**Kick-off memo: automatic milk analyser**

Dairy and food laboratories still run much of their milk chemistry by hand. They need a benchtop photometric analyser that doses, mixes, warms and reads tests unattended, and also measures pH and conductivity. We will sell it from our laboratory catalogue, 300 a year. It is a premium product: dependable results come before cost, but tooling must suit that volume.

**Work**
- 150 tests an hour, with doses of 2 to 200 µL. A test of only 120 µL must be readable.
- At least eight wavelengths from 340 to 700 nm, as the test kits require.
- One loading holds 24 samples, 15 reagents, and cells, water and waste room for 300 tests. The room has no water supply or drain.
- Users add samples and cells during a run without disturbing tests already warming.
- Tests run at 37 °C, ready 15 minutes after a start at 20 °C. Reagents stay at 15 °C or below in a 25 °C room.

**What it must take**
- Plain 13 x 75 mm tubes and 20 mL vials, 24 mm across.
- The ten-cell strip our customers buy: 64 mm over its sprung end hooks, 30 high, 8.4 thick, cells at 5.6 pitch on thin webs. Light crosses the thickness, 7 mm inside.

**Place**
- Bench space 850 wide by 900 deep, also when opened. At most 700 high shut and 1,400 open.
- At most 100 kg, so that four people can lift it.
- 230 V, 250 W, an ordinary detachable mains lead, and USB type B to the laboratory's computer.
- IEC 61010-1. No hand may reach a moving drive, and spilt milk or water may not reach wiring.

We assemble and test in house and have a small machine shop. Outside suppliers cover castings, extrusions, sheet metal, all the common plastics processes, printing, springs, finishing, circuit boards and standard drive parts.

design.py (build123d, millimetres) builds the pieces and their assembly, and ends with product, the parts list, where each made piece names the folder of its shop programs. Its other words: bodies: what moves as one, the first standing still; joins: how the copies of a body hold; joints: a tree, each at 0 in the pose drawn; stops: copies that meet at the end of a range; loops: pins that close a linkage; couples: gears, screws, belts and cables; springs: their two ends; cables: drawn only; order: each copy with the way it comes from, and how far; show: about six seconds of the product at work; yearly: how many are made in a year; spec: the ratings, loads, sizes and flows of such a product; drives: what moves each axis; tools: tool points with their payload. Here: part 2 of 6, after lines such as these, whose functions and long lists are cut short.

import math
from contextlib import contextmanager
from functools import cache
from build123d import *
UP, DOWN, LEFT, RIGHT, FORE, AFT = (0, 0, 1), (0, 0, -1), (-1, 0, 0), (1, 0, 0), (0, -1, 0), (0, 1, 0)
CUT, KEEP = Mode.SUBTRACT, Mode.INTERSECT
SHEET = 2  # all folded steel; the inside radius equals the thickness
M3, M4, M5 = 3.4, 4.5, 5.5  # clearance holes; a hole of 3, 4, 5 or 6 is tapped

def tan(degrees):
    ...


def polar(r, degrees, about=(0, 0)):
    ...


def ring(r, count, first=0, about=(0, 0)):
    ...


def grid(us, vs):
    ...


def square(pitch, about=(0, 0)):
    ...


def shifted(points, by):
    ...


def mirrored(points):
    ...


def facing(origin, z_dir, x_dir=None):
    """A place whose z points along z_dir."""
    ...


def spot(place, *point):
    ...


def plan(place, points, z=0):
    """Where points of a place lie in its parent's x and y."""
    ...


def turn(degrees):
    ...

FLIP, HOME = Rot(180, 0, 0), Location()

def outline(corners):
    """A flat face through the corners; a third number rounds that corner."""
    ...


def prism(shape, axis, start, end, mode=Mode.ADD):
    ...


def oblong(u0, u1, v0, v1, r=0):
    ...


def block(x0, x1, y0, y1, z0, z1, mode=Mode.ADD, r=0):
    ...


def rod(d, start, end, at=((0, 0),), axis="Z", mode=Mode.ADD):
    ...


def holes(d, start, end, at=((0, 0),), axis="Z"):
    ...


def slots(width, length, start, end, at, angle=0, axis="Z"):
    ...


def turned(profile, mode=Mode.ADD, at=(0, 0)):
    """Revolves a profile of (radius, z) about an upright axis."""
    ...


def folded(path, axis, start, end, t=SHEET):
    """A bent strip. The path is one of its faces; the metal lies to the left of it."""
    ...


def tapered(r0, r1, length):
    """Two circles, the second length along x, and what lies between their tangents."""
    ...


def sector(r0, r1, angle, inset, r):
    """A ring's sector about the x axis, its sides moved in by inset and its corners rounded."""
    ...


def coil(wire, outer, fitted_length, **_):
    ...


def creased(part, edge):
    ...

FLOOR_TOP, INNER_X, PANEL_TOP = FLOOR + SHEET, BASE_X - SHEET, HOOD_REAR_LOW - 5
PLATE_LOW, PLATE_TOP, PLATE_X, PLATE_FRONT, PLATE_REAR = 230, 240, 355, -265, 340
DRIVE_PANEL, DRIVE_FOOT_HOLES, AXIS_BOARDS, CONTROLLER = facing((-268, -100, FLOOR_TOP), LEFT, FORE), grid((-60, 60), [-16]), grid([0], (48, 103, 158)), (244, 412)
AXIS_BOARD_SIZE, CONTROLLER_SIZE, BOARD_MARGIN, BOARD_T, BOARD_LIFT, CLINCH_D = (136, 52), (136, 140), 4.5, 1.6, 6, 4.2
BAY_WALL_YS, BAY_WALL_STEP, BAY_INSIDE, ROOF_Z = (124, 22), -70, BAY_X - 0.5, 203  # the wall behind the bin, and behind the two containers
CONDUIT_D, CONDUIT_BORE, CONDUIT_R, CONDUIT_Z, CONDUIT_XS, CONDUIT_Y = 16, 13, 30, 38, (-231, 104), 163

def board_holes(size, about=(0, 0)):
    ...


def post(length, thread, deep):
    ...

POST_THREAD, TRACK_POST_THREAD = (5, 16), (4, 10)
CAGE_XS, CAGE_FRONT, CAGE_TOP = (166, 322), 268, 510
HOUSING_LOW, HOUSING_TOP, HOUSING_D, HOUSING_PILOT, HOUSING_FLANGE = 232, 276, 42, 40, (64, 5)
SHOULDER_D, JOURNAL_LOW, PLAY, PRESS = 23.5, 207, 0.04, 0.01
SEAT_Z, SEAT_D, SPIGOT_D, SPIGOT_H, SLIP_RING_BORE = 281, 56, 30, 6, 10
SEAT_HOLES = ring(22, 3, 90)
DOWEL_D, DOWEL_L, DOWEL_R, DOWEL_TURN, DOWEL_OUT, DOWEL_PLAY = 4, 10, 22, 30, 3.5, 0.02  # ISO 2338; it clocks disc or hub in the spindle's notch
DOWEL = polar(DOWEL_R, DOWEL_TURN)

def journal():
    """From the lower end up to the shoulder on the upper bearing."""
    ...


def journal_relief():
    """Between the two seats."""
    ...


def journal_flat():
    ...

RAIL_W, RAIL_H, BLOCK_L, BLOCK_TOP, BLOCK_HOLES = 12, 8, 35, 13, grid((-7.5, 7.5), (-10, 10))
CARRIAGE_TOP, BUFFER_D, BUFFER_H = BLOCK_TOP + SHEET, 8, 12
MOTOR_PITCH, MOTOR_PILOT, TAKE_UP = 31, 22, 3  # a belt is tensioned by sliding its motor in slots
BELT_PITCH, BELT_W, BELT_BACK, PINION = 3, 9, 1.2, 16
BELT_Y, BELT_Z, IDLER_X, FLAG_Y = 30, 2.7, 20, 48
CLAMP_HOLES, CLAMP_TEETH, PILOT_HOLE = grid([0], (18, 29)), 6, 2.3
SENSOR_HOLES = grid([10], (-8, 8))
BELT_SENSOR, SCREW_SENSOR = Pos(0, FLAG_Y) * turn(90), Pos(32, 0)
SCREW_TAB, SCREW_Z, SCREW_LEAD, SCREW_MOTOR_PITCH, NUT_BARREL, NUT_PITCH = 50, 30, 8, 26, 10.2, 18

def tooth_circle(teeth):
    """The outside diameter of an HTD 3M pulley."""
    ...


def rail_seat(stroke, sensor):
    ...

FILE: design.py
def belt_seat(stroke, motor_x):
    rail_seat(stroke, BELT_SENSOR)
    holes(4, -SHEET, 0, [(IDLER_X, BELT_Y)])
    slots(MOTOR_PILOT + 0.3, MOTOR_PILOT + 0.3 + TAKE_UP, -SHEET, 0, [(motor_x, BELT_Y)])
    slots(M3, M3 + TAKE_UP, -SHEET, 0, square(MOTOR_PITCH, (motor_x, BELT_Y)))


def belt_wing():
    """The part of a carriage that holds the belt clamp and ends as the home flag."""
    prism([(-14, -15), (14, -15), (14, 15), (8, 18), (8, 35), (3, 40), (3, FLAG_Y + 2), (-3, FLAG_Y + 2), (-3, 40), (-8, 35), (-8, 18), (-14, 15)], "Z", BLOCK_TOP, CARRIAGE_TOP)
    holes(M3, BLOCK_TOP, CARRIAGE_TOP, BLOCK_HOLES + CLAMP_HOLES)


def make_belt_clamp():
    """Straddles one run of the endless belt and takes six of its teeth; the belt's tension does not pass through it."""
    run, half, low, roof = BELT_Y - tooth_circle(PINION) / 2, CLAMP_TEETH * BELT_PITCH / 2 - 0.4, BELT_Z - 0.5, BELT_Z + BELT_W + 0.1
    with BuildPart() as clamp:
        block(-half, half, 14.5, 33, low, BLOCK_TOP, r=1)
        block(-half, half, run - BELT_BACK - 0.1, run + 1.3, low, roof, CUT)
        rod(1.9, low, BLOCK_TOP, [(BELT_PITCH * (k - (CLAMP_TEETH - 1) / 2), run + 1.05) for k in range(CLAMP_TEETH)])
        holes(PILOT_HOLE, low, BLOCK_TOP, CLAMP_HOLES)
    return clamp.part


def screw_seat(stroke):
    """A rail's seat with a tab at its home end for the lead screw motor."""
    folded([(0, -SHEET), (SCREW_TAB + SHEET, -SHEET), (SCREW_TAB + SHEET, SCREW_Z + 19)], "Y", -19, 19)
    rail_seat(stroke, SCREW_SENSOR)
    holes(MOTOR_PILOT + 0.3, SCREW_TAB, SCREW_TAB + SHEET, [(0, SCREW_Z)], "X")
    holes(M3, SCREW_TAB, SCREW_TAB + SHEET, square(SCREW_MOTOR_PITCH, (0, SCREW_Z)), "X")


def nut_seat(x):
    """The holes of a carriage whose tab, at x, takes the lead screw's nut; and its home flag."""
    block(0, 34, -2.5, 2.5, BLOCK_TOP, CARRIAGE_TOP)
    holes(M3, BLOCK_TOP, CARRIAGE_TOP, BLOCK_HOLES)
    holes(NUT_BARREL + 0.3, x, x + SHEET, [(0, SCREW_Z)], "X")
    holes(M3, x, x + SHEET, mirrored([(NUT_PITCH / 2, SCREW_Z)]), "X")


# ---- Probe arms: the dispenser and the electrode arm share all but beam and cover

DISPENSER, DISPENSER_REACH, DISPENSER_ANGLE, DISPENSER_SWING = (75, 114), 145, 214, (170, 290)
ELECTRODE, ELECTRODE_REACH, ELECTRODE_ANGLE, ELECTRODE_SWING, ELECTRODE_DROP = (-271, 45), 175, 92, (72, 93), 40
LIFT_STROKE, LIFT_HOME, LIFT_OFFSET, LIFT_MOTOR_X = 140, 199, 66, -158.5
SWING_TEETH, SWING_CENTRES = 64, 69.7
LIFT_BLOCK_X, LIFT_BLOCK_H, THRUST_BORE, THRUST_RACE, THRUST_OD, THRUST_W = -23, 14, 10, 13.8, 22, 6
FORK_HALF, FORK_NOSE, FORK_GAP, FORK_LIP, FORK_FLOAT, FORK_PLAY = 16, 11, 18, 3, 1, 0.1
LIFT_BLOCK_HOLES, LIFT_FRAME_HOLES = grid([LIFT_BLOCK_X], (-8.5, 8.5)), grid((-32, 58), [-16])
SHAFT_D, SHAFT_BORE, SHAFT_END, SHAFT_FLAT, SLEEVE_BORE, COLLAR_D, COLLAR_TOP = 12, 6, 10, 4.5, 13, 30, 326
SPLINE_NUT_D, SPLINE_NUT_L, KEY_FLOOR, KEY_ZS = 21, 35, 8.7, (304, 313)  # a size 12 ball spline's nut, and its keyway
THRUST_Z = LIFT_HOME + LIFT_BLOCK_X + LIFT_BLOCK_H / 2 - THRUST_W - FORK_LIP
BEAM_Z, BEAM_T, BEAM_BOSS_R, NEEDLE_D, NEEDLE_L, NEEDLE_DROP = 500, 10, 16, 1.6, 126, 100
TIP_D, TIP_BORE, TIP_L, TIP_SEAT = 0.8, 0.5, 12, 4
HOLDER_D, HOLDER_PLAY, HOLDER_NECK, HOLDER_HEAD, HOLDER_BORE = 10, 0.06, 11, (14, 8), 1.65
CRASH_TRAVEL, CRASH_SENSOR_BACK, CRASH_SPRING = 4, 17, dict(wire=0.7, outer=13, active_coils=3, free_length=19, fitted_length=11)  # 3 to 4.5 N
REEL_AT, REEL_D, REEL_H, REEL_HOLES, CORD_Y = (8, -33), 28, 16, grid((-9, 9), [0]), -21  # the spring reel that carries an arm's weight
SKIN = 2  # the wall of the small covers
ELECTRODE_CELL_HOLES = grid((75, 115), [0])
NEEDLE_TOP, UNION_GRIP, UNION_RISE, UNION_REACH, UNION_TURN = NEEDLE_L - NEEDLE_DROP, 9, 1.5, 15, 160  # the needle is 1/16 inch tube, for a standard ferrule
LEVEL_BOARD, LEVEL_BOARD_SIZE, LEVEL_BOARD_HOLES, LEVEL_BOARD_LIFT = (76, 0), (54, 20), grid((-23, 23), [0]), 3
LEVEL_PLUGS = {"controller": (-15, 0), "needle": (15, 0)}


def lift_place(centre, angle):
    """The lift's slide; its bracket stands on the side of the shaft that angle points to."""
    return facing((*polar(LIFT_OFFSET, angle, centre), LIFT_HOME), (*polar(-1, angle), 0), UP)


def make_lift_frame():
    top, low = PLATE_LOW - LIFT_HOME, FLOOR_TOP + 1.5 - LIFT_HOME
    with BuildPart() as frame:
        folded([(70, -16), (70, 0), (-52, 0), (-52, -16)], "X", low, top - 6)
        folded([(top, -26), (top, 0), (0, 0)], "Y", -46, 66)
        block(low - 5, CONDUIT_Z + CONDUIT_D / 2 + 5 - LIFT_HOME, -60, -26, -16, 0, CUT, 3)  # the mains conduit passes here
        belt_seat(LIFT_STROKE, LIFT_MOTOR_X)
        holes(M3, -SHEET, 0, shifted(REEL_HOLES, REEL_AT))
        holes(M4, top - SHEET, top, LIFT_FRAME_HOLES, "X")
    return frame.part


def make_lift_carriage():
    with BuildPart() as carriage:
        block(LIFT_BLOCK_X - LIFT_BLOCK_H / 2, -13, CORD_Y - 4, 14, BLOCK_TOP, CARRIAGE_TOP)
        belt_wing()
        holes(2.5, BLOCK_TOP, CARRIAGE_TOP, [(LIFT_BLOCK_X + 5, CORD_Y)])  # the reel's cord hooks in here
        holes(M4, BLOCK_TOP, CARRIAGE_TOP, LIFT_BLOCK_HOLES)
    return carriage.part


LIFT_BLOCK_PLAN = [(CARRIAGE_TOP - LIFT_OFFSET, -FORK_HALF), (FORK_NOSE, -FORK_HALF, 3), (FORK_NOSE, FORK_HALF, 3), (CARRIAGE_TOP - LIFT_OFFSET, FORK_HALF)]


def make_lift_block():
    """A fork: the shaft's thrust bearing floats sideways in its groove, so rail and spline need not be parallel. Its origin is under the bearing."""
    root, top = CARRIAGE_TOP - LIFT_OFFSET, THRUST_W + FORK_LIP
    with BuildPart() as arm:
        prism(LIFT_BLOCK_PLAN, "Z", top - LIFT_BLOCK_H, top)
        for wide, start, end in ((FORK_GAP, top - LIFT_BLOCK_H, top), (THRUST_OD + 2 * FORK_FLOAT, 0, THRUST_W + FORK_PLAY)):
            slots(wide, wide + 2 * FORK_NOSE, start, end, [(FORK_NOSE, 0)])
        holes(4, root, root + 10, [(y, top - LIFT_BLOCK_H / 2) for _, y in LIFT_BLOCK_HOLES], "X")
    return arm.part


def make_swing_sleeve():
    bore, collar, seat, floor = SLEEVE_BORE / 2, COLLAR_D / 2, SPLINE_NUT_D / 2 + PRESS, COLLAR_TOP - SPLINE_NUT_L
    with BuildPart() as sleeve:
        turned([(bore, JOURNAL_LOW), *journal(), (collar, HOUSING_TOP + 1), (collar, COLLAR_TOP - 3), (collar - 3, COLLAR_TOP), (seat + 0.5, COLLAR_TOP), (seat, COLLAR_TOP - 0.5), (seat, floor), (bore, floor)])
        turned(journal_relief(), CUT)
        journal_flat()
        holes(3, -collar, 0, grid([0], KEY_ZS), "X")
    return sleeve.part


COVER_PILOT, COVER_CLEARANCE = 1.75, 2.5  # for 2.2 tapping screws


def cover_screws(reach):
    return [(30, 0), (reach - 28, 0)]


def beam(reach, more=(), threads=()):
    with BuildPart() as arm:
        prism(tapered(BEAM_BOSS_R, 10, reach), "Z", 0, BEAM_T)
        holes(4, -BEAM_BOSS_R, 0, [(0, BEAM_T / 2)], "X")
        holes(SHAFT_END, 0, BEAM_T)
        holes(HOLDER_D, 0, BEAM_T, [(reach, 0)])
        holes(COVER_CLEARANCE, 0, BEAM_T, cover_screws(reach))
        holes(M3, 0, BEAM_T, [(reach - CRASH_SENSOR_BACK, 0), *more])
        if threads:
            holes(3, 0, BEAM_T, threads)
    return arm.part


def make_dispenser_beam():
    return beam(DISPENSER_REACH, threads=shifted(LEVEL_BOARD_HOLES, LEVEL_BOARD))


def make_electrode_beam():
    return beam(ELECTRODE_REACH, ELECTRODE_CELL_HOLES)


DISPENSER_COVER, ELECTRODE_COVER = (DISPENSER_REACH, 22, 15, 41, 7, 2), (ELECTRODE_REACH, 34, 30, 80, 12, 3)


def arm_cover_body(depth, reach, rear_r, nose_r, height, edge_r, lean):
    """Its origin is the beam's."""
    with BuildPart() as body:
        extrude(Pos(0, 0, -2) * tapered(rear_r - depth, nose_r - depth, reach), amount=height - depth, taper=lean)
        fillet(body.faces().sort_by(Axis.Z)[-1].edges(), edge_r - depth)
    return body.part


def screw_bosses(points, r, pilot, low, roof):
    """Hanging from a moulded cover's roof."""
    for at in points:
        turned([(0, low), (r, low), (r + (roof - low) * tan(0.6), roof), (0, roof)], at=at)
        turned([(0, low), (pilot / 2, low), (pilot / 2 - 9 * tan(0.6), low + 9), (0, low + 9)], CUT, at)


def arm_cover(sizes):
    reach, roof = sizes[0], sizes[3] - 3
    with BuildPart() as cover:
        add(arm_cover_body(0, *sizes))
        add(arm_cover_body(SKIN, *sizes), mode=CUT)
        screw_bosses(cover_screws(reach), 2.3, COVER_PILOT, BEAM_T, roof)
    return cover.part


def make_dispenser_cover():
    return arm_cover(DISPENSER_COVER)


def make_electrode_cover():
    return arm_cover(ELECTRODE_COVER)


def make_needle_holder():
    """Insulates the needle, which senses the liquid's surface. A spring holds its clip down on the beam; a needle that strikes lifts it into the crash sensor's view."""
    shank, bore, neck, head, top = (HOLDER_D - HOLDER_PLAY) / 2, HOLDER_BORE / 2, HOLDER_NECK / 2, HOLDER_HEAD[0] / 2, BEAM_T + 4
    seat = -CRASH_SPRING["fitted_length"]
    low, groove = seat - HOLDER_HEAD[1], [(shank, BEAM_T), (4, BEAM_T), (4, BEAM_T + 1.05), (shank, BEAM_T + 1.05)]  # DIN 6799 8
    with BuildPart() as holder:
        turned([(bore + 0.4, low), (head, low), (head, seat), (neck, seat), (neck, -CRASH_TRAVEL), (shank, -CRASH_TRAVEL), *groove, (shank, top - 0.5), (shank - 0.5, top), (bore, top), (bore, low + 0.4)])
        holes(3, 0, head, [(0, (low + seat) / 2)], "X")
    return holder.part


def make_crash_spring():
    return coil(**CRASH_SPRING)


def make_needle():
    with BuildPart() as needle:
        rod(NEEDLE_D, TIP_L, NEEDLE_L)
        holes(TIP_D, TIP_L, NEEDLE_L)
    return needle.part


def make_needle_tip():
    """A dose leaves it as a jet of 1.5 m/s."""
    # A capillary is laser welded in, where a probe maker would draw the tube down
    with BuildPart() as tip:
        rod(TIP_D, 0, TIP_L + TIP_SEAT)
        holes(TIP_BORE, 0, TIP_L + TIP_SEAT)
    return tip.part


WASH_D, WASH_FOOT, WASH_BORE, WASH_H, WASH_FLOOR, WASH_INLET_Z, OVERFLOW_Z = 24, (34, 55), 14, 74, 16, 42, 49


def make_wash_well():
    """If its drain clogs, the rinse leaves by the overflow opposite the inlet, 25 under the brim."""
    with BuildPart() as well:
        rod(WASH_D, 0, WASH_H)
        rod(WASH_FOOT[0], 0, WASH_FOOT[1])
        holes(WASH_BORE, WASH_FLOOR, WASH_H)
        holes(5, 0, WASH_FLOOR)
        holes(5, 0, WASH_D, [(0, WASH_INLET_Z)], "X")
        holes(5, -WASH_D, 0, [(0, OVERFLOW_Z)], "X")
    return well.part


INCUBATOR = (-135, 185)
DISC_R, DISC_RIM, DISC_TOP, DISC_CROWN_R = 115, 14, 20, 92
SKIRT_RS, SKIRT_DEEP, CELL_WINDOW, WIRE_GROOVE = (99, 113), 13, 3.2, (4, 3)  # the skirt puts warm metal round the liquid
SLOT_R, SLOT_W, SLOT_L, SLOT_CHAMFER, SLOTS = 106, 9.2, 61.6, 0.8, 9
CELL_PITCH, CELL_W, CELL_DEEP, CELL_H, CELLS, PACK = 5.6, 4.9, 8.4, 30, 10, 18
HOOK_SPAN, HOOK_W, HOOK_H, HOOK_GIVE, STRIP_WEB = 64, 3, 2, 1.45, 0.6
SLOT_TURNS = [360 * k / SLOTS - 90 for k in range(SLOTS)]
CELL_PLACES = [CELL_PITCH * (k - (CELLS - 1) / 2) for k in range(CELLS)]
CELL_TURNS = [slot + math.degrees(along / SLOT_R) for slot in SLOT_TURNS for along in CELL_PLACES]
HEATER_RS, HEATER_T, HEATER_FOAM, HEATER_LEAD = (36, 78), 0.5, 6, (0, -42)
BRIDGE_Z, BRIDGE_HALF, BRIDGE_HOLES, BIG_MOTOR_PITCH, BIG_MOTOR_PILOT = 177, 58, grid((-70, 70), (-20, 20)), 47.14, 38.1
DROP = (INCUBATOR[0], INCUBATOR[1] - SLOT_R)
CHUTE_HOLES = grid((-22, 22), [27])
OVERFLOWS = [(-120, -56), (-120, -67), (-182, 71)]  # where the wash wells' overflows pass the base plate, over the bin's mouth
LIGHT_D, FIELD_STOP, EYE_D, EYE_DEEP = 2.8, 2, 9, 2.5
LIGHT_Z, SPLITTER_X, HEAD_XS, HEAD_HALF, HEAD_GAP, HEAD_TOP = 270.5, -28, (-50, 17), 14, 9, 280
SPLITTER, SPLITTER_SIDE, SPLITTER_T, PLUG_D, PLUG_DEEP = Pos(SPLITTER_X, 0) * turn(-45), 10, 1, 16, 4.5  # its mirror face lies on the crossing of the two beams
SPLITTER_POCKET, SPLITTER_LOW = oblong(-7.2, 7.2, -4.5, SPLITTER_T, 2), LIGHT_Z - SPLITTER_SIDE / 2
HEAD = Pos(INCUBATOR[0] - SLOT_R, INCUBATOR[1], 0)
HEAD_HOLES, DETECTOR_SIZE, DETECTOR_EYE = grid((-42, 0), [0]), (28, 32), 6
DETECTOR_HOLES, DETECTOR_PLUG = grid((-9.5, 9.5), [-21.5]), (0, -20)
DETECTORS = [facing((HEAD_XS[1], 0, LIGHT_Z), RIGHT), facing((SPLITTER_X, -HEAD_HALF, LIGHT_Z), FORE)]


def slot_shape():
    half = math.degrees((SLOT_L - SLOT_W) / 2 / SLOT_R)
    with BuildSketch() as shape:
        SlotArc(Edge.make_circle(SLOT_R, start_angle=-half, end_angle=half), SLOT_W)
    return shape.sketch


def make_incubator_disc():
    (inner, outer), (wide, deep) = SKIRT_RS, WIRE_GROOVE
    with BuildPart() as disc:
        turned([(SPIGOT_D / 2 + 0.5, 0), (inner, 0), (inner, -SKIRT_DEEP), (outer, -SKIRT_DEEP), (outer, 0), (DISC_R, 0), (DISC_R, DISC_RIM),
                (DISC_CROWN_R + 4, DISC_RIM), (DISC_CROWN_R, DISC_TOP), (SPIGOT_D / 2, DISC_TOP), (SPIGOT_D / 2, 0.5)])
        for angle in SLOT_TURNS:
            prism(turn(angle) * slot_shape(), "Z", -SKIRT_DEEP, DISC_RIM, CUT)
        rim = disc.faces().filter_by(Plane.XY).sort_by(Axis.Z)[-2]
        chamfer([edge for wire in rim.inner_wires() for edge in wire.edges() if not edge.is_closed], SLOT_CHAMFER)
        with Locations(*[turn(angle) * facing((SLOT_R, 0, LIGHT_Z - SEAT_Z), RIGHT) for angle in CELL_TURNS]):
            Cylinder(CELL_WINDOW / 2, outer - inner + 2, mode=CUT)
        holes(M4, 0, DISC_TOP, SEAT_HOLES)
        holes(9, 8, DISC_TOP, SEAT_HOLES)
        holes(DOWEL_D, 0, DISC_TOP, [DOWEL])
        holes(5.2, 0, DISC_TOP, [HEATER_LEAD])
        block(-wide / 2, wide / 2, HEATER_LEAD[1], 0, DISC_TOP - deep, DISC_TOP, CUT)
    return disc.part


def make_heater_insulation():
    with BuildPart() as foam:
        rod(2 * HEATER_RS[1], 0, HEATER_FOAM)
        holes(2 * HEATER_RS[0], 0, HEATER_FOAM)
    return foam.part


BED_RS, BED_T = (34, 116), 25
BED_NOTCHES = [oblong(-36, 36, -130, -92), oblong(-130, -62, -16, 36)]  # for falling strips, and for the optical head with its lead


def make_incubator_bed():
    """Foam that shuts the warm room under the disc."""
    with BuildPart() as bed:
        rod(2 * BED_RS[1], 0, BED_T)
        holes(2 * BED_RS[0], 0, BED_T)
        for notch in BED_NOTCHES:
            prism(notch, "Z", 0, BED_T, CUT)
    return bed.part


def make_motor_bridge():
    under, foot = PLATE_LOW - SHEET - BRIDGE_Z, BRIDGE_HALF + 22
    with BuildPart() as bridge:
        folded([(-foot, under), (-BRIDGE_HALF, under), (-BRIDGE_HALF, 0), (BRIDGE_HALF, 0), (BRIDGE_HALF, under), (foot, under)], "Y", -32, 32)
        holes(BIG_MOTOR_PILOT + 0.3, 0, SHEET)
        holes(M4, 0, SHEET, square(BIG_MOTOR_PITCH))
        holes(M4, under, under + SHEET, BRIDGE_HOLES)
    return bridge.part


def make_waste_chute():
    """Guides a used strip from the drop opening into the bin."""
    low = ROOF_Z + SHEET + 0.5 - PLATE_LOW
    with BuildPart() as chute:
        folded([(40, -14), (40, 15), (-40, 15), (-40, -14)], "Z", low, -6)
        folded([(37, 0), (13, 0), (13, low)], "X", -36, 36)
        holes(M4, -SHEET, 0, CHUTE_HOLES)
    return chute.part


def make_optical_head():
    """Straddles the disc's skirt: fibre, splitter and reference detector outside, main detector inside."""
    x0, x1 = HEAD_XS
    with BuildPart() as head:
        block(x0, x1, -HEAD_HALF, HEAD_HALF, PLATE_TOP, HEAD_TOP)
        block(-HEAD_GAP, HEAD_GAP, -HEAD_HALF, HEAD_HALF, LIGHT_Z - 9, HEAD_TOP, CUT)
        holes(PLUG_D, HEAD_TOP - PLUG_DEEP, HEAD_TOP, [(SPLITTER_X, 0)])
        prism(SPLITTER * outline(SPLITTER_POCKET), "Z", SPLITTER_LOW, HEAD_TOP, CUT)  # the splitter is bonded flat on its long wall, which sets it upright and at 45 degrees
        holes(LIGHT_D, x0, 0, [(0, LIGHT_Z)], "X")
        holes(FIELD_STOP, 0, x1, [(0, LIGHT_Z)], "X")
        holes(5, x0, x0 + 8, [(0, LIGHT_Z)], "X")
        holes(FIELD_STOP, -HEAD_HALF, 0, [(SPLITTER_X, LIGHT_Z)], "Y")
        holes(4, PLATE_TOP, PLATE_TOP + 10, HEAD_HOLES)
        for place in DETECTORS:
            with Locations(place):
                Cylinder(EYE_D / 2, 2 * EYE_DEEP, mode=CUT)
            with Locations(place * Pos(0, 0, -EYE_DEEP)):
                CounterSinkHole(FIELD_STOP / 2, EYE_D / 2, 4, 118)
            with Locations(*[place * Pos(*p) for p in DETECTOR_HOLES]):
                Cylinder(1.5, 15, mode=CUT)
    return head.part


def board(size, points, about=(0, 0)):
    with BuildPart() as laminate:
        block(about[0] - size[0] / 2, about[0] + size[0] / 2, about[1] - size[1] / 2, about[1] + size[1] / 2, 0, BOARD_T)
        holes(3.2, 0, BOARD_T, points)
    return laminate.part


def make_detector_board():
    """Its origin is the photodiode, on the underside."""
    return board(DETECTOR_SIZE, DETECTOR_HOLES, (0, DETECTOR_EYE - DETECTOR_SIZE[1] / 2))


def make_level_board():
    return board(LEVEL_BOARD_SIZE, LEVEL_BOARD_HOLES)


def make_axis_board():
    return board(AXIS_BOARD_SIZE, board_holes(AXIS_BOARD_SIZE))


def make_controller_board():
    return board(CONTROLLER_SIZE, board_holes(CONTROLLER_SIZE))


# The lamp module stands on the floor
LAMP_AXIS_H, FILTER_R, FILTER_D, FILTER_T, FILTER_SEATS, FILTERS, FILTER_WHEEL_R, FILTER_WHEEL_ZS = 68, 46, 15, 4, 12, 10, 58, (11, 17)
LAMP = facing((-250, 255, FLOOR_TOP + LAMP_AXIS_H), LEFT, FORE)
LAMP_HOLES, LAMP_BULB, LAMP_SENSOR, FIBRE_Z = [(-16, FILTER_R - 16), (16, FILTER_R + 16)], 16, Pos(FILTER_WHEEL_R - 2, 0), 28
HOUSE_XS, HOUSE_YS, HOUSE_R, HOUSE_H, HOUSE_DRAFT = (-63, 80), (-63, 70), 8, FIBRE_Z - 0.5, 1
GROMMET, GROMMET_D = Pos(HOUSE_XS[1], 0) * Rot(0, -HOUSE_DRAFT, 0) * facing((0, 0, 12), RIGHT), 8  # for the home sensor's lead
HOUSE_HOLES = grid(*[(low + HOUSE_R, high - HOUSE_R) for low, high in (HOUSE_XS, HOUSE_YS)])
LAMP_FOOT_HOLES, FIBRE_FOOT_HOLES = grid((-36, 56), [-16]), grid((-14, 14), [FIBRE_Z + 16])


def make_lamp_bracket():
    with BuildPart() as bracket:
        folded([(FILTER_R + 26, 0), (-LAMP_AXIS_H, 0), (-LAMP_AXIS_H, -26)], "X", HOUSE_XS[0] - 1, HOUSE_XS[1] + 1)
        holes(MOTOR_PILOT + 0.3, -SHEET, 0)
        holes(LAMP_BULB + 1, -SHEET, 0, [(0, FILTER_R)])
        holes(M3, -SHEET, 0, square(MOTOR_PITCH) + LAMP_HOLES + HOUSE_HOLES)
        holes(3, -SHEET, 0, plan(LAMP_SENSOR, SENSOR_HOLES))
        holes(M4, -LAMP_AXIS_H, SHEET - LAMP_AXIS_H, LAMP_FOOT_HOLES, "Y")
    return bracket.part


def lamp_house_body(depth):
    with BuildPart() as body:
        extrude(grown(oblong(*HOUSE_XS, *HOUSE_YS, HOUSE_R), -depth), amount=HOUSE_H - depth, taper=HOUSE_DRAFT)
        fillet(body.faces().sort_by(Axis.Z)[-1].edges(), 3 - depth)
    return body.part


def lamp_house_shell():
    roof = HOUSE_H - SKIN
    with BuildPart() as shell:
        add(lamp_house_body(0))
        add(lamp_house_body(SKIN), mode=CUT)
        screw_bosses(HOUSE_HOLES, 2.6, PILOT_HOLE, 0, roof + 1)
        turned([(0, roof), (3.3, roof), (3.2, HOUSE_H), (0, HOUSE_H)], CUT, (0, FILTER_R))  # the ferrule's nose; its bracket covers the gap
    return shell.part


def make_lamp_house():
    """With the lamp bracket it shuts bulb, filters and the fibre's end off from dust and drips, and keeps the flash in."""
    with BuildPart() as house:
        add(lamp_house_shell())
        with Locations(GROMMET):
            Cylinder(GROMMET_D / 2, 3 * SKIN, mode=CUT)
    return house.part


def make_fibre_bracket():
    with BuildPart() as bracket:
        folded([(-LAMP_AXIS_H, FIBRE_Z + 26), (-LAMP_AXIS_H, FIBRE_Z), (FILTER_R + 14, FIBRE_Z)], "X", -24, 24)
        holes(5, FIBRE_Z, FIBRE_Z + SHEET, [(0, FILTER_R)])
        holes(M4, -LAMP_AXIS_H, SHEET - LAMP_AXIS_H, FIBRE_FOOT_HOLES, "Y")
    return bracket.part


def make_filter_wheel():
    (low, top), seats = FILTER_WHEEL_ZS, ring(FILTER_R, FILTER_SEATS, 90)
    with BuildPart() as wheel:
        rod(2 * FILTER_WHEEL_R, low, top)
        rod(13, top, top + 7)
        holes(3, 0, 7, [(0, top + 3.5)], "X")
        holes(5.02, low, top + 7)
        holes(FILTER_D + 0.1, top - FILTER_T, top, seats)
        holes(FILTER_D - 3, low, top, seats)
        holes(2, low, top, [polar(FILTER_WHEEL_R - 2.5, 15)])  # index
    return wheel.part


# ---- Strip loader

TRACK_HALF, TRACK_LOW, TRACK_TOP, TRACK_YS, TRACK_POSTS = HOOK_SPAN / 2, 317, 352, (-270, 74), grid([DROP[0]], (-220, -20))
FLARE_L, FLARE_ANGLE = 14, 20
RAM, RAM_STROKE, RAM_MOTOR_X = facing((-95, 57, 438), RIGHT, UP), 90, -166
RAM_TOP, RAM_BLADE_W, RAM_BLADE_LOW, RAM_FOOT_HOLES, RAM_COVER_HOLES = 35, 44, 357, grid((-1, 59), [-14]), grid((6, 44), [13])
FUNNEL_HALF, FUNNEL_ZS, FUNNEL_BACK, FUNNEL_HOLES = 37, (304, TRACK_TOP), -89, grid((-16, 16), [322])
RAM_COVER_RIM, RAM_COVER_DRAFT, RAM_COVER_SHUT_OFF, RAM_COVER_SEAT = 0.5, 1.5, 4, 7
RAMP_FROM, RAMP_TO, RAMP_LOW, RAM_CRANK = -108, -103.5, 328, (6, 28)  # a strip is fully bent while its foot is still 5 above the disc
MOUTH_FLARE, MOUTH_L = 1, 2  # the funnel's mouth leads a strip's tongues in from the track
PUSHER, PUSHER_STROKE, PUSHER_MOTOR_X = facing((-175, 44, 322), LEFT, AFT), 304, -325
PUSHER_FOOT_HOLES, PUSHER_BAR, PAD_FACE, PAD_HOLES = grid((-275, -140, -5), [-13]), -36, 31, grid([4], (-56, -24))
PUSHER_HOME = Pos(2.5 - PUSHER_STROKE, 0) * BELT_SENSOR  # it homes away from the strips; the sensor at the funnel tells of an empty track
STRIP_EYE, STRIP_NOSE, STRIP_SENSOR_HOLES = (CELL_PITCH / 2, 344), (6, 10), grid((-9, 9), [0])  # the pusher feeds until a strip lies at the funnel's wall, and only then does the ram move
PUSHER_AT = round(TRACK_YS[1] - PACK * CELL_DEEP - PAD_FACE - PUSHER.position.Y, 1)


def within(place, x, y, z):
    """A point of the product in a place's own frame."""
    return spot(place.inverse(), x, y, z)


def make_track():
    with BuildPart() as track:
        folded([(-TRACK_HALF, TRACK_TOP), (-TRACK_HALF, TRACK_LOW), (TRACK_HALF, TRACK_LOW), (TRACK_HALF, TRACK_TOP)], "Y", *TRACK_YS)
        knee = (TRACK_HALF, TRACK_YS[0] - 8)
        for side in (-1, 1):
            folded([(side * x, y) for x, y in (polar(FLARE_L, FLARE_ANGLE - 90, knee), knee, (TRACK_HALF, 0))][::side], "Z", TRACK_LOW + 12, TRACK_TOP)
        holes(M4, TRACK_LOW, TRACK_LOW + SHEET, [(0, y) for _, y in TRACK_POSTS])
        slots(3, 150, TRACK_LOW, TRACK_LOW + SHEET, [(0, -125)], 90)
    return track.part


def make_track_post():
    return post(TRACK_LOW - PLATE_TOP, *TRACK_POST_THREAD)


def make_ram_bracket():
    low, edge, _ = within(RAM, 0, TRACK_YS[1], PLATE_TOP)
    tab_low, tab, _ = within(RAM, 0, INCUBATOR[1] + FUNNEL_BACK, FUNNEL_ZS[0] + 2)
    screws = [within(RAM, INCUBATOR[0] + x, 0, z) for x, z in FUNNEL_HOLES]
    with BuildPart() as bracket:
        block(low + 6, RAM_TOP - 6, edge, 66, -SHEET, 0)
        folded([(0, 0), (low, 0), (low, -24)], "Y", -9, 66)
        folded([(0, -SHEET), (RAM_TOP, -SHEET), (RAM_TOP, 21)], "Y", -3, 53)
        folded([(0, 0), (tab - SHEET, 0), (tab - SHEET, -66)], "X", tab_low, tab_low + 30)
        belt_seat(RAM_STROKE, RAM_MOTOR_X)
        holes(M4, low, low + SHEET, RAM_FOOT_HOLES, "X")
        holes(3, RAM_TOP - SHEET, RAM_TOP, RAM_COVER_HOLES, "X")
        holes(M3, tab - SHEET, tab, [(x, z) for x, _, z in screws], "Y")
    return bracket.part


def make_ram_blade():
    """Cranked round the bracket's rear edge; while it is down, it holds back the next strip."""
    low, face, middle = within(RAM, DROP[0], DROP[1] + SHEET / 2, RAM_BLADE_LOW)
    with BuildPart() as blade:
        folded([(0, CARRIAGE_TOP), (face, CARRIAGE_TOP), (face, middle)], "X", *RAM_CRANK)
        prism(oblong(low, RAM_CRANK[1], middle - RAM_BLADE_W / 2, middle + RAM_BLADE_W / 2, 2), "Y", face, face + SHEET)
        belt_wing()
    return blade.part


def ram_cover_body(depth):
    """A tray, open toward the bracket. Its open lower end leans, so that the mould's halves shut there without rubbing."""
    low, top, rim, high = DECK_TOP + 1 - RAM.position.Z, RAM_TOP + SKIN + 0.7 - depth, RAM_COVER_RIM, 30
    with BuildPart() as body:
        extrude(Pos(0, 0, rim) * outline([(low - 1, depth - 28.5), (top, depth - 27), (top, 68 - depth), (low - 1, 76 - depth)]), amount=high, taper=RAM_COVER_DRAFT)
        prism([(low, 0), (top + 1, 0), (top + 1, 26 - depth), (low, 27.5 - depth)], "Y", -40, 90, KEEP)
        fillet([e for e in body.edges() if e.center().Z > 3 and e.center().X > low + 1], 5 - depth)
        prism([(low, rim), (low + high * tan(RAM_COVER_SHUT_OFF), rim + high), (low, rim + high)], "Y", -40, 90, CUT)
    return body.part


def ram_cover_shell():
    """Behind each screw an oblong pad lies on the bracket's tab."""
    half = RAM_COVER_SEAT / 2
    with BuildPart() as shell:
        add(ram_cover_body(0))
        with BuildPart(mode=CUT):
            add(ram_cover_body(SKIN))
            for y, z in RAM_COVER_HOLES:
                block(RAM_TOP, RAM_TOP + SKIN, y - half, y + half, z - half, 30, CUT)
    return shell.part


def make_ram_cover():
    with BuildPart() as cover:
        add(ram_cover_shell())
        holes(M3, RAM_TOP, RAM_TOP + SKIN, RAM_COVER_HOLES, "X")
        holes(RAM_COVER_SEAT, RAM_TOP + SKIN, RAM_TOP + 2 * SKIN, RAM_COVER_HOLES, "X")  # spot faces
    return cover.part


def make_funnel():
    """Its ramps catch a strip's hooks and bend it round the curved wall. Its origin is the incubator's axis."""
    (low, top), front, guide = FUNNEL_ZS, TRACK_YS[1] + 0.5 - INCUBATOR[1], TRACK_HALF - SHEET
    with BuildPart() as funnel:
        block(-FUNNEL_HALF, FUNNEL_HALF, front, FUNNEL_BACK, low, top, r=1.5)
        with BuildPart(mode=CUT):
            block(-TRACK_HALF - 0.5, TRACK_HALF + 0.5, front, FUNNEL_BACK, low, top)
            holes(2 * SLOT_R - CELL_DEEP, low, top)
        for side in (-1, 1):
            prism([(front, low), (RAMP_TO, low), (RAMP_TO, RAMP_LOW, 20), (RAMP_FROM, top - 0.3), (front, top - 0.3)], "X", *sorted(side * x for x in (guide, FUNNEL_HALF - 2)))
        prism([(-guide - MOUTH_FLARE, front), (guide + MOUTH_FLARE, front), (guide, front + MOUTH_L), (-guide, front + MOUTH_L)], "Z", low, top, CUT)
        holes(PILOT_HOLE, front, FUNNEL_BACK, FUNNEL_HOLES, "Y")
        holes(STRIP_NOSE[0] + 0.4, front, FUNNEL_BACK, [STRIP_EYE], "Y")
        holes(PILOT_HOLE, FUNNEL_BACK - 9, FUNNEL_BACK, shifted(STRIP_SENSOR_HOLES, STRIP_EYE), "Y")
    return funnel.part


def make_pusher_bracket():
    foot = PUSHER.position.Z - PLATE_TOP
    with BuildPart() as bracket:
        block(PUSHER_MOTOR_X - 23, IDLER_X + 8, -14, foot - 4, -SHEET, 0)
        folded([(foot, -22), (foot, 0), (0, 0)], "X", -286, 6)
        belt_seat(PUSHER_STROKE, PUSHER_MOTOR_X)
        holes(3, -SHEET, 0, plan(PUSHER_HOME, SENSOR_HOLES))
        holes(M4, foot - SHEET, foot, PUSHER_FOOT_HOLES, "Y")
    return bracket.part


def make_pusher_carriage():
    with BuildPart() as carriage:
        folded([(0, CARRIAGE_TOP), (PUSHER_BAR - SHEET, CARRIAGE_TOP), (PUSHER_BAR - SHEET, -66)], "X", -14, 14)
        belt_wing()
        holes(M3, PUSHER_BAR - SHEET, PUSHER_BAR, PAD_HOLES, "Y")
    return carriage.part

def make_pusher_pad():
    middle = within(PUSHER, DROP[0], 0, 0)[2]
    with BuildPart() as pad:
        prism([(-4, PUSHER_BAR), (PAD_FACE, PUSHER_BAR), (PAD_FACE, -4), (PAD_FACE - 4, -4), (PAD_FACE - 4, PUSHER_BAR + 10, 4), (-4, PUSHER_BAR + 10, 2)], "Z", middle - 26, middle + 26)
        holes(PILOT_HOLE, PUSHER_BAR, PUSHER_BAR + 10, PAD_HOLES, "Y")
    return pad.part


TRAVERSE_STROKE, DIP_STROKE, NUT_TAB = 60, 53, -20
NUT_TAB_END = SCREW_Z + 9  # the traverse's tab ends clear of the incubator disc's rim
MIXER_WASH = (INCUBATOR[0] + SLOT_R + TRAVERSE_STROKE, INCUBATOR[1])
TRAVERSE, DIP_HOME = facing((MIXER_WASH[0], 304, 282), FORE, RIGHT), 117
DIP_ON_CARRIAGE = Pos(0, DIP_HOME, CARRIAGE_TOP) * turn(90)
DIP = TRAVERSE * DIP_ON_CARRIAGE
MIXER_FOOT_HOLES, COLUMN_HOLES = grid((-70, 15), [-14]), grid((-15, 15), [62])
COLUMN_TOP, COLUMN_PADS, SCREEN_T = SCREW_TAB + 37, [(y - DIP_HOME, -x) for x, y in COLUMN_HOLES], 3
COLUMN_LEADS = 41  # where the leads pass the column's walls
PADDLE_Z = within(DIP, *MIXER_WASH, 0)[2]
PADDLE_D, PADDLE_L, PADDLE_FLAT, PADDLE_DROP = 1.2, 54, 12, 57
STIRRER_HOLES, MIXER_HEAD_HOLE = grid((-11.5, 11.5), [PADDLE_Z]), (0, PADDLE_Z - 28)


def make_mixer_bracket():
    foot = PLATE_TOP - TRAVERSE.position.Z
    with BuildPart() as bracket:
        block(-TRAVERSE_STROKE - 28, SCREW_TAB - 4, foot + 4, 13, -SHEET, 0)
        folded([(0, 0), (foot, 0), (foot, -24)], "X", -80, 25)
        screw_seat(TRAVERSE_STROKE)
        holes(M4, foot, foot + SHEET, MIXER_FOOT_HOLES, "Y")
    return bracket.part


def make_mixer_carriage():
    """Runs across and carries the upright slide."""
    with BuildPart() as upright:
        block(-DIP_STROKE - 27, 0, -19, 19, -SHEET, 0)
        screw_seat(DIP_STROKE)
    with BuildPart() as carriage:
        folded([(NUT_TAB, NUT_TAB_END), (NUT_TAB, BLOCK_TOP), (14, BLOCK_TOP)], "Y", -14, 13)
        block(-14, 14, 0, DIP_HOME - DIP_STROKE - 27, BLOCK_TOP, CARRIAGE_TOP)
        add(DIP_ON_CARRIAGE * upright.part)
        nut_seat(NUT_TAB)
        holes(3, BLOCK_TOP, CARRIAGE_TOP, COLUMN_HOLES)
    return carriage.part


def make_mixer_arm():
    neck = SCREW_Z + 16
    with BuildPart() as arm:
        folded([(NUT_TAB, neck), (NUT_TAB, BLOCK_TOP), (14, BLOCK_TOP)], "Y", -15, 15)
        prism(oblong(-15, 15, neck - 1, PADDLE_Z), "X", NUT_TAB, NUT_TAB + SHEET)
        rod(36, NUT_TAB, NUT_TAB + SHEET, [(0, PADDLE_Z)], "X")
        nut_seat(NUT_TAB)
        holes(7, NUT_TAB, NUT_TAB + SHEET, [(0, PADDLE_Z)], "X")
        holes(3, NUT_TAB, NUT_TAB + SHEET, STIRRER_HOLES, "X")
        holes(M3, NUT_TAB, NUT_TAB + SHEET, [MIXER_HEAD_HOLE], "X")
    return arm.part


def make_mixer_column():
    """In the frame of the upright slide."""
    low, top, pads = DECK_TOP + 3 - DIP.position.Z, COLUMN_TOP, COLUMN_PADS
    with BuildPart() as column:
        for depth, mode in ((0, Mode.ADD), (SKIN, CUT)):
            with BuildPart(mode=mode) as body:
                prism([(-23 + depth, -8 + depth, 5 - depth), (23 - depth, -8 + depth, 5 - depth), (23 - depth, 57 - depth, 14 - depth), (-23 + depth, 57 - depth, 14 - depth)], "X", low - depth, top - depth)
                fillet(body.faces().sort_by(Axis.X)[-1].edges(), 4 - depth)
        rod(7, -7, -SHEET, pads)
        holes(M3, -8, -SHEET, pads)
        block(low - 5, NUT_TAB + 12, -16, 16, 48, 58, CUT, 3)
        slots(6, 40, 50, 58, [(COLUMN_LEADS - 17, 0)])
        holes(3.2, 50, 58, grid([COLUMN_LEADS - 17], (-7, 7)))
        slots(8, 44, -24, -20, [(COLUMN_LEADS, 28)], 90, "Y")
    return column.part


def make_mixer_screen():
    """Stands out to the right behind the column, on its screws."""
    with BuildPart() as screen:
        block(COLUMN_PADS[0][0] - 20, COLUMN_TOP - 20, -68, 22, 0, SCREEN_T, r=4)
        holes(M3, 0, SCREEN_T, COLUMN_PADS)
    return screen.part


def make_mixer_head():
    """In the frame of the upright slide."""
    seat, top = NUT_TAB + SHEET, NUT_TAB + 38
    with BuildPart() as head:
        for depth, mode in ((0, Mode.ADD), (SKIN, CUT)):
            with BuildPart(mode=mode) as body:
                rod(42 - 2 * depth, seat - depth, top - depth, [(0, PADDLE_Z)], "X")
                fillet(body.faces().sort_by(Axis.X)[-1].edges(), 5 - depth)
        prism(oblong(-6, 6, MIXER_HEAD_HOLE[1] - 4, PADDLE_Z - 19.5), "X", seat, seat + 16)
        holes(PILOT_HOLE, seat, seat + 10, [MIXER_HEAD_HOLE], "X")
        holes(4.5, PADDLE_Z - 22, PADDLE_Z - 15, [(top - 12, 0)])  # the motor's lead
    return head.part


def make_paddle():
    """Wire, hammered flat at its lower end."""
    wide, thick = 1.96 * PADDLE_D, 0.4 * PADDLE_D
    with BuildPart() as paddle:
        block(-thick / 2, thick / 2, -wide / 2, wide / 2, 0, PADDLE_FLAT + 0.6)
        rod(PADDLE_D, PADDLE_FLAT + 0.6, PADDLE_L)
    return paddle.part


# ---- Carousel

CAROUSEL, CAROUSEL_TEETH, CAROUSEL_CENTRES, CAROUSEL_MOTOR_ANGLE = (118, -110), 80, 191, 55
WELL_Z, WELL_H, WELL_R, WELL_RIM_R, WELL_HOLE, WELL_CORNER = 250, 70, 143, 152, 66, 4
WELL_SCREWS, WELL_DRAIN, DRAIN_D, SPACER_D = ring(100, 3, 60), polar(122, 150), 5.5, 10
COOLER_DROP, GAP_PAD_T, PANE_T, PANE_ANGLE, PANE_H = 10, 2, 1, 13, 32
COOLER, COLD_BLOCK, COOLER_HOLES = Pos(CAROUSEL[0] + 138, CAROUSEL[1], PLATE_LOW - COOLER_DROP), (-40, -6, -20, 20), grid((13, 34), (-42, 42))
READER_ANGLE, READER_R, READER_Z, READER_HOLES, JACKET_T, JACKET_ZS, JACKET_GAP = 32, 160, 282, grid([15], (-25, 25)), 8, (258, 308), 14
HUB_D, HUB_FLANGE, HUB_H, HUB_SOCKET, CARRIER_Z, CARRIER_R, CARRIER_HOLES = 68, 88, 40, 14, 311, 139, ring(39, 3, 30)
HUB_TURN, HUB_RECESS, HUB_PIN_HOLES, CARRIER_WINDOW = 30, (16, 3), ring(12, 3), oblong(46, 53, -8, 8, 1)
RACKS, RACK_RS, RACK_INSET, RACK_DECK, RACK_SKIRT, RACK_LAP = 6, (68, 132), 4, 2, 56, 3
RACK_WALL, RACK_DRAFT, RACK_GRIP, RACK_FLOOR, CUP_H, SEAT_PLAY = (0.3, 2.7), RACK_SKIRT * tan(0.6), 30, 1 - RACK_SKIRT, 6, 0.5
RACK_ROOT_R = RACK_DECK / 2  # where skirt and grip meet the deck
VIAL_D, TUBE_D = 24, 13  # a 20 mL vial, and a plain 13 x 75 tube to ISO 6710
VIAL_SEATS = [polar(90, a) for a in (-17, 0, 17)] + [polar(116, a) for a in (-9, 5.5, 20)]  # staggered, so that the reader sees both rows
TUBE_SEATS = [polar(94, a) for a in (-18, -6, 6, 18)] + [polar(116, a) for a in (-21, -10.5, 0, 10.5, 21)]
RACK_TURNS = {"Reagent rack": (90, 150, 210), "Sample rack": (270, 330, 30)}


def make_cooled_well():
    with BuildPart() as well:
        turned([(WELL_HOLE / 2, 0), (WELL_R + SHEET, 0, WELL_CORNER + SHEET), (WELL_R + SHEET, WELL_H - SHEET, SHEET), (WELL_RIM_R, WELL_H - SHEET),
                (WELL_RIM_R, WELL_H), (WELL_R, WELL_H, 2 * SHEET), (WELL_R, SHEET, WELL_CORNER), (WELL_HOLE / 2, SHEET)])
        holes(M4, 0, SHEET, WELL_SCREWS)
        holes(DRAIN_D, 0, SHEET, [WELL_DRAIN])
        with Locations(turn(READER_ANGLE) * facing((WELL_R, 0, READER_Z - WELL_Z), RIGHT)):
            Cylinder(12, 10, mode=CUT)
    return well.part


def make_well_collar():
    """Keeps condensate from the bearings."""
    r = WELL_HOLE / 2 - 0.05
    with BuildPart() as collar:
        turned([(r - 3, 0), (r, 0), (r, SHEET), (r + 4, SHEET), (r + 4, SHEET + 2), (r, SHEET + 2), (r, 24), (r - 3, 24)])
    return collar.part


WELL_PAD_HOLES = [(WELL_HOLE + 2, [(0, 0)]), (SPACER_D + 1, WELL_SCREWS), (14, [WELL_DRAIN])]
WELL_PAD_NOTCH = oblong(COOLER.position.X - CAROUSEL[0] + COLD_BLOCK[0] - 1, WELL_RIM_R, COLD_BLOCK[2] - 1, COLD_BLOCK[3] + 1, 2)


def make_well_pad():
    thick = WELL_Z - PLATE_TOP
    with BuildPart() as pad:
        rod(2 * (WELL_R + SHEET), 0, thick)
        for d, points in WELL_PAD_HOLES:
            holes(d, 0, thick, points)
        prism(WELL_PAD_NOTCH, "Z", 0, thick, CUT)
    return pad.part


def make_well_jacket():
    with BuildPart() as jacket:
        with BuildSketch(Plane.XZ):
            with Locations((WELL_R + SHEET, 0)):
                Rectangle(JACKET_T, JACKET_ZS[1] - JACKET_ZS[0], align=Align.MIN)
        revolve(axis=Axis.Z, revolution_arc=360 - JACKET_GAP)
    return jacket.part


def make_reader_pane():
    """Shuts the barcode reader's hole in the well."""
    with BuildPart() as pane:
        with BuildSketch(Plane.XZ):
            with Locations((WELL_R + SHEET, 0)):
                Rectangle(PANE_T, PANE_H, align=Align.MIN)
        revolve(axis=Axis.Z, revolution_arc=PANE_ANGLE)
    return pane.part


def make_well_clip():
    """A grip on the well's rim. Its origin is the rim's upper edge."""
    with BuildPart() as clip:
        prism([(0.5, 0.1), (0.5, 5, 1), (-12, 5, 1), (-12, -4), (-10, -4), (-10, 0.1)], "Y", -10, 10)
    return clip.part


def make_carousel_hub():
    body, flange, seat = HUB_D / 2, HUB_FLANGE / 2, CARRIER_Z - SEAT_Z
    with BuildPart() as hub:
        turned([(0, SPIGOT_H + 0.5), (SPIGOT_D / 2, SPIGOT_H + 0.5), (SPIGOT_D / 2, 0.5), (SPIGOT_D / 2 + 0.5, 0), (body, 0), (body, seat - 6), (flange, seat - 6), (flange, seat), (body, seat), (body, HUB_H - 1), (body - 1, HUB_H), (0, HUB_H)])
        holes(HUB_SOCKET, 8, HUB_H, ring(22, 6, 90))
        holes(M4, 0, 8, SEAT_HOLES)
        holes(DOWEL_D, 0, 8, [DOWEL])
        holes(HUB_RECESS[0], HUB_H - HUB_RECESS[1], HUB_H)
        holes(4, HUB_H - HUB_RECESS[1] - 12, HUB_H)  # takes a puller; a screw keeps it clean
        holes(2.5, HUB_H - 6, HUB_H, HUB_PIN_HOLES)
        holes(3, seat - 6, seat, CARRIER_HOLES)
    return hub.part


def make_rack_carrier():
    with BuildPart() as carrier:
        rod(2 * CARRIER_R, 0, SHEET)
        holes(HUB_D + 0.3, 0, SHEET)
        holes(M3, 0, SHEET, CARRIER_HOLES)
        for k in range(RACKS):
            for opening in (sector(*RACK_RS, 360 / RACKS, RACK_INSET, 4), outline(CARRIER_WINDOW)):
                prism(turn(360 * k / RACKS) * opening, "Z", 0, SHEET, CUT)
    return carrier.part


def rack_section(depth):
    """A rack in plan, depth inside its window in the carrier."""
    return sector(RACK_RS[0] + depth, RACK_RS[1] - depth, 360 / RACKS, RACK_INSET + depth, 4 - depth)


def roots(part, z):
    """The sharp inside corners at a height."""
    return [e for e in part.edges() if abs(e.center().Z - z) < 0.01 and creased(part, e) and e.is_interior]


def rack(seats, d):
    """Its origin is the carousel's axis, level with the underside of its rim."""
    (outside, inside), seat = RACK_WALL, (d + SEAT_PLAY) / 2
    with BuildPart() as tray:
        prism(rack_section(-RACK_LAP), "Z", 0, RACK_DECK)
        block(RACK_RS[0] - 12, RACK_RS[0], -12, 12, 0, RACK_DECK, r=2)  # the tongue and its slot
        slots(3, 9, 0, RACK_DECK, [(RACK_RS[0] - 7, 0)], 90)
        loft([rack_section(outside), Pos(0, 0, -RACK_SKIRT) * rack_section(outside + RACK_DRAFT)])
        fillet(roots(tray.part, 0), outside)  # no larger than the play in the carrier's window
        with BuildPart(mode=CUT) as room:
            loft([rack_section(inside), Pos(0, 0, -RACK_SKIRT) * rack_section(inside - RACK_DRAFT)])
            fillet(room.edges().group_by(Axis.Z)[-1], RACK_ROOT_R)
        prism([(-57, -RACK_SKIRT), (57, -RACK_SKIRT), (55, -10, 4), (-55, -10, 4)], "X", 110, RACK_RS[1], CUT)  # the reader looks in here
        for at in seats:
            turned([(0, RACK_DECK), (seat + 0.2, RACK_DECK), (seat, 0), (0, 0)], CUT, at)
        extrude(Pos(0, 0, RACK_DECK) * outline(oblong(RACK_RS[0] - 2, RACK_RS[0] + 1, -11, 11, 1)), amount=RACK_GRIP, taper=0.7)  # finger grip
        fillet(roots(tray.part, RACK_DECK), RACK_ROOT_R)
    return tray.part


def rack_floor(seats, d):
    """Solvent welded into the skirt. Each vessel stands in a cup, which drains."""
    seat, wall, lean = (d + SEAT_PLAY) / 2, 1.2, CUP_H * tan(1)
    with BuildPart() as floor:
        prism(rack_section(RACK_WALL[0] + RACK_DRAFT), "Z", RACK_FLOOR - RACK_DECK, -RACK_SKIRT)
        prism(rack_section(RACK_WALL[1] - RACK_DRAFT + 0.05), "Z", -RACK_SKIRT, RACK_FLOOR)
        for at in seats:
            turned([(0, RACK_FLOOR), (seat + wall, RACK_FLOOR), (seat + wall - lean, RACK_FLOOR + CUP_H), (0, RACK_FLOOR + CUP_H)], at=at)
        for at in seats:
            turned([(0, RACK_FLOOR), (seat - lean, RACK_FLOOR), (seat, RACK_FLOOR + CUP_H), (0, RACK_FLOOR + CUP_H)], CUT, at)
        holes(2.5, RACK_FLOOR - RACK_DECK, RACK_FLOOR, shifted(seats, (2.5 - seat, 0)))
    return floor.part


def make_reagent_rack():
    return rack(VIAL_SEATS, VIAL_D)


def make_sample_rack():
    return rack(TUBE_SEATS, TUBE_D)


def make_reagent_rack_floor():
    return rack_floor(VIAL_SEATS, VIAL_D)


def make_sample_rack_floor():
    return rack_floor(TUBE_SEATS, TUBE_D)


# ---- Decks and incubator cover

DECK_TOP, DECK_WALL, DECK_EDGE_R, DECK_DRAFT, DECK_X, DECK_YS, STANDOFF_H = 318, 3, 4, 4, 318, (-282, 338), 70
DECK_SEAT = PLATE_TOP + STANDOFF_H + DECK_WALL
LEFT_DECK_EDGE, LEFT_DECK_LOW, RIGHT_DECK_EDGE, RIGHT_DECK_LOW, BAND_DEEP = -200, 280, -98, 304, 3
LEFT_DECK_POSTS, REAR_DECK_POSTS = grid((-296, -222), (-256, -60)), [(-280, 300), (-286, 108)]
RIGHT_DECK_POSTS = [(-60, -250), (265, -250), (-12, 72), (290, 120), (130, 235)]
POCKET, POCKET_DEEP = oblong(-304, -214, -236, -82, 20), 34
RACK_WAY, RACK_WAY_DEEP = oblong(22, 213, -268, -180, 20), 7
BAND = [(20, -269, 12), (215, -269, 12), (330, -110, 150), (215, 62, 12), (20, 62, 12), (-94, -110, 150)]
COVER_R, COVER_LOW, COVER_TAIL, BOSS_D, BOSS_H = 134, 296, 80, 62, 16
COVER_POSTS = [(-62, 136), (62, 136), polar(122, 225), polar(122, 320)]
DISPENSER_WASH, ELECTRODE_WASH = polar(DISPENSER_REACH, DISPENSER_ANGLE, DISPENSER), polar(ELECTRODE_REACH, ELECTRODE_ANGLE, ELECTRODE)


def dosing_point(arm, reach, side):
    """Where an arm's needle crosses the ring of cells, from the incubator's axis."""
    dx, dy = arm[0] - INCUBATOR[0], arm[1] - INCUBATOR[1]
    apart = math.hypot(dx, dy)
    return polar(SLOT_R, math.degrees(math.atan2(dy, dx) + side * math.acos((SLOT_R**2 + apart**2 - reach**2) / (2 * SLOT_R * apart))))


COVER_PORTS = [dosing_point(DISPENSER, DISPENSER_REACH, -1), (SLOT_R, 0), dosing_point(ELECTRODE, ELECTRODE_REACH, -1)]
COVER_NOTCH = oblong(-66, 44, -150, -82, 5)
SEAM, SEAM_GAP = [(-340, ELECTRODE[1], 5), (*ELECTRODE, 10), (*polar(130, 45, ELECTRODE), 5)], 1  # between the left and the rear deck, through the arm's hole
LEFT_DECK_CUTS = [[*SEAM, (SEAM[-1][0], 170, 5), (SEAM[0][0], 170, 5)]]
REAR_DECK_CUTS = [[*[(x, y + SEAM_GAP, r) for x, y, r in SEAM], (SEAM[-1][0], -20, 5), (SEAM[0][0], -20, 5)], oblong(INCUBATOR[0] - COVER_TAIL - 3, 0, INCUBATOR[1], 360, 5)]
RIGHT_DECK_CUTS = [oblong(-120, -68, -20, 100, 5), oblong(-120, INCUBATOR[0] + COVER_TAIL + 3, INCUBATOR[1], 360, 5), oblong(-120, 62, 284, 360, 5), oblong(CAGE_XS[0] - 3, 340, CAGE_FRONT - 3, 360, 5)]


def grown(corners, by):
    with BuildSketch() as shape:
        add(outline(corners) if isinstance(corners, list) else corners)
        if by:
            offset(amount=by)
    return shape.sketch


def hollow(corners, deep, slope, floor_r, depth):
    """What a hollow takes from a deck's top."""
    mouth = grown(corners, depth * tan(slope / 2))
    with BuildPart() as dip:
        extrude(Pos(0, 0, DECK_TOP - depth) * mouth, amount=-deep, taper=90 - slope)
        fillet(dip.faces().sort_by(Axis.Z)[0].edges(), floor_r + depth)
    return dip.part


def deck_body(edges, low, posts, sunk, depth):
    """A deck as a solid, depth under its skin: at the wall's depth it is the forming tool."""
    with BuildPart() as body:
        extrude(Pos(0, 0, low) * grown(oblong(*edges, 14), -depth), amount=DECK_TOP - depth - low, taper=DECK_DRAFT)
        for at in posts:
            with BuildSketch() as dimple:
                with Locations(at):
                    Circle(11)
            add(hollow(dimple.sketch, DECK_TOP - DECK_SEAT, 45, 1, depth), mode=CUT)
        for sizes in sunk:
            add(hollow(*sizes, depth), mode=CUT)
        fillet(body.faces().filter_by(Plane.XY).sort_by(Axis.Z)[-1].edges(), DECK_EDGE_R - depth)
    return body.part


def left_deck_body(depth):
    return deck_body((-DECK_X, LEFT_DECK_EDGE, DECK_YS[0], SEAM[-1][1]), LEFT_DECK_LOW, LEFT_DECK_POSTS, [(POCKET, POCKET_DEEP, 78, 8)], depth)


def rear_deck_body(depth):
    return deck_body((-DECK_X, LEFT_DECK_EDGE, 0, DECK_YS[1]), LEFT_DECK_LOW, REAR_DECK_POSTS, [], depth)


def right_deck_body(depth):
    return deck_body((RIGHT_DECK_EDGE, DECK_X, *DECK_YS), RIGHT_DECK_LOW, RIGHT_DECK_POSTS, [(BAND, BAND_DEEP, 45, 1), (RACK_WAY, RACK_WAY_DEEP, 25, 1)], depth)


def deck(body, low, cuts, openings):
    with BuildPart() as panel:
        add(body(0))
        add(body(DECK_WALL), mode=CUT)
        for cut in cuts:
            prism(cut, "Z", low, DECK_TOP, CUT)
        for d, points in openings:
            holes(d, low, DECK_TOP, points)
    return panel.part


def make_left_deck():
    return deck(left_deck_body, LEFT_DECK_LOW, LEFT_DECK_CUTS, LEFT_DECK_HOLES)


def make_rear_deck():
    return deck(rear_deck_body, LEFT_DECK_LOW, REAR_DECK_CUTS, REAR_DECK_HOLES)


def make_right_deck():
    with BuildPart() as panel:
        add(deck(right_deck_body, RIGHT_DECK_LOW, RIGHT_DECK_CUTS, RIGHT_DECK_HOLES))
        slots(*WASH_SLOT, RIGHT_DECK_LOW, DECK_TOP, [DISPENSER_WASH], DISPENSER_ANGLE + 90)
    return panel.part


SEAM_HOLES = [(2 * COVER_R + 2, [INCUBATOR]), (COLLAR_D + 4, [ELECTRODE])]
LEFT_DECK_HOLES, REAR_DECK_HOLES = [*SEAM_HOLES, (M4, LEFT_DECK_POSTS)], [*SEAM_HOLES, (12, [ELECTRODE_WASH]), (M4, REAR_DECK_POSTS)]
RIGHT_DECK_HOLES = [(2 * COVER_R + 2, [INCUBATOR]), (2 * WELL_RIM_R + 3, [CAROUSEL]), (COLLAR_D + 4, [DISPENSER]), (16, [MIXER_WASH]), (M4, RIGHT_DECK_POSTS)]
WASH_SLOT = (16, 26)


def incubator_cover_body(depth):
    with BuildSketch() as plan_view:
        Circle(COVER_R)
        add(outline(oblong(-COVER_TAIL, COVER_TAIL, 0, DECK_YS[1] - INCUBATOR[1], 10)))
        fillet([v for v in plan_view.vertices() if abs(math.hypot(v.X, v.Y) - COVER_R) < 0.01 and v.Y > 50], 8)
    top = DECK_SEAT - depth
    with BuildPart() as body:
        extrude(Pos(0, 0, COVER_LOW) * grown(plan_view.sketch, -depth), amount=top - COVER_LOW, taper=DECK_DRAFT)
        fillet(body.faces().sort_by(Axis.Z)[-1].edges(), DECK_EDGE_R - depth)
        foot = BOSS_D / 2 - depth * tan(35)
        turned([(0, top - 1), (foot + 12, top - 1), (foot + 12, top), (foot, top, 1 + depth), (foot - BOSS_H * tan(20), top + BOSS_H, DECK_EDGE_R - depth), (0, top + BOSS_H)])
    return body.part


def make_incubator_cover():
    with BuildPart() as cover:
        add(incubator_cover_body(0))
        add(incubator_cover_body(DECK_WALL), mode=CUT)
        prism(COVER_NOTCH, "Z", COVER_LOW, DECK_TOP, CUT)
        holes(10, COVER_LOW, DECK_TOP, COVER_PORTS)
        holes(M4, DECK_SEAT - DECK_WALL - 1, DECK_TOP, COVER_POSTS)
    return cover.part


# ---- Fluid panel

FLUID_PANEL, FLUID_FOOT_HOLES, UNIT_HOLES = facing((262, 130, FLOOR_TOP), RIGHT), grid((-110, 0, 110), [-16]), grid([0], (-10, 10))
FLUID_UNITS = {"Metering pump": (-45, 95), "Valve": (5, 140), "Wash pump": (55, 130), "Waste pump": (100, 130), "Water filter": (25, 66), "Water manifold": (-10, 70), "Drain manifold": (-95, 110)}
PISTON_STROKE, FLUID_WAYS, BUSHING_D = 13, [(-100, 165), (-100, 50), (95, 50)], 22  # hoses and leads pass through bushings


def make_fluid_panel():
    with BuildPart() as panel:
        folded([(185, 0), (0, 0), (0, -26)], "X", -125, 125)
        holes(M4, -SHEET, 0, [p for at in FLUID_UNITS.values() for p in shifted(UNIT_HOLES, at)])
        holes(M4, 0, SHEET, FLUID_FOOT_HOLES, "Y")
        holes(BUSHING_D, -SHEET, 0, FLUID_WAYS)
    return panel.part


def on_floor(place, points):
    """Foot holes, given across a place's y, as a level place and points on it."""
    return HOME, [tuple(spot(place, x, 0, z)[:2]) for x, z in points]


FLOOR_FEET = [on_floor(LAMP, LAMP_FOOT_HOLES), on_floor(LAMP, FIBRE_FOOT_HOLES), on_floor(FLUID_PANEL, FLUID_FOOT_HOLES), on_floor(DRIVE_PANEL, DRIVE_FOOT_HOLES)]
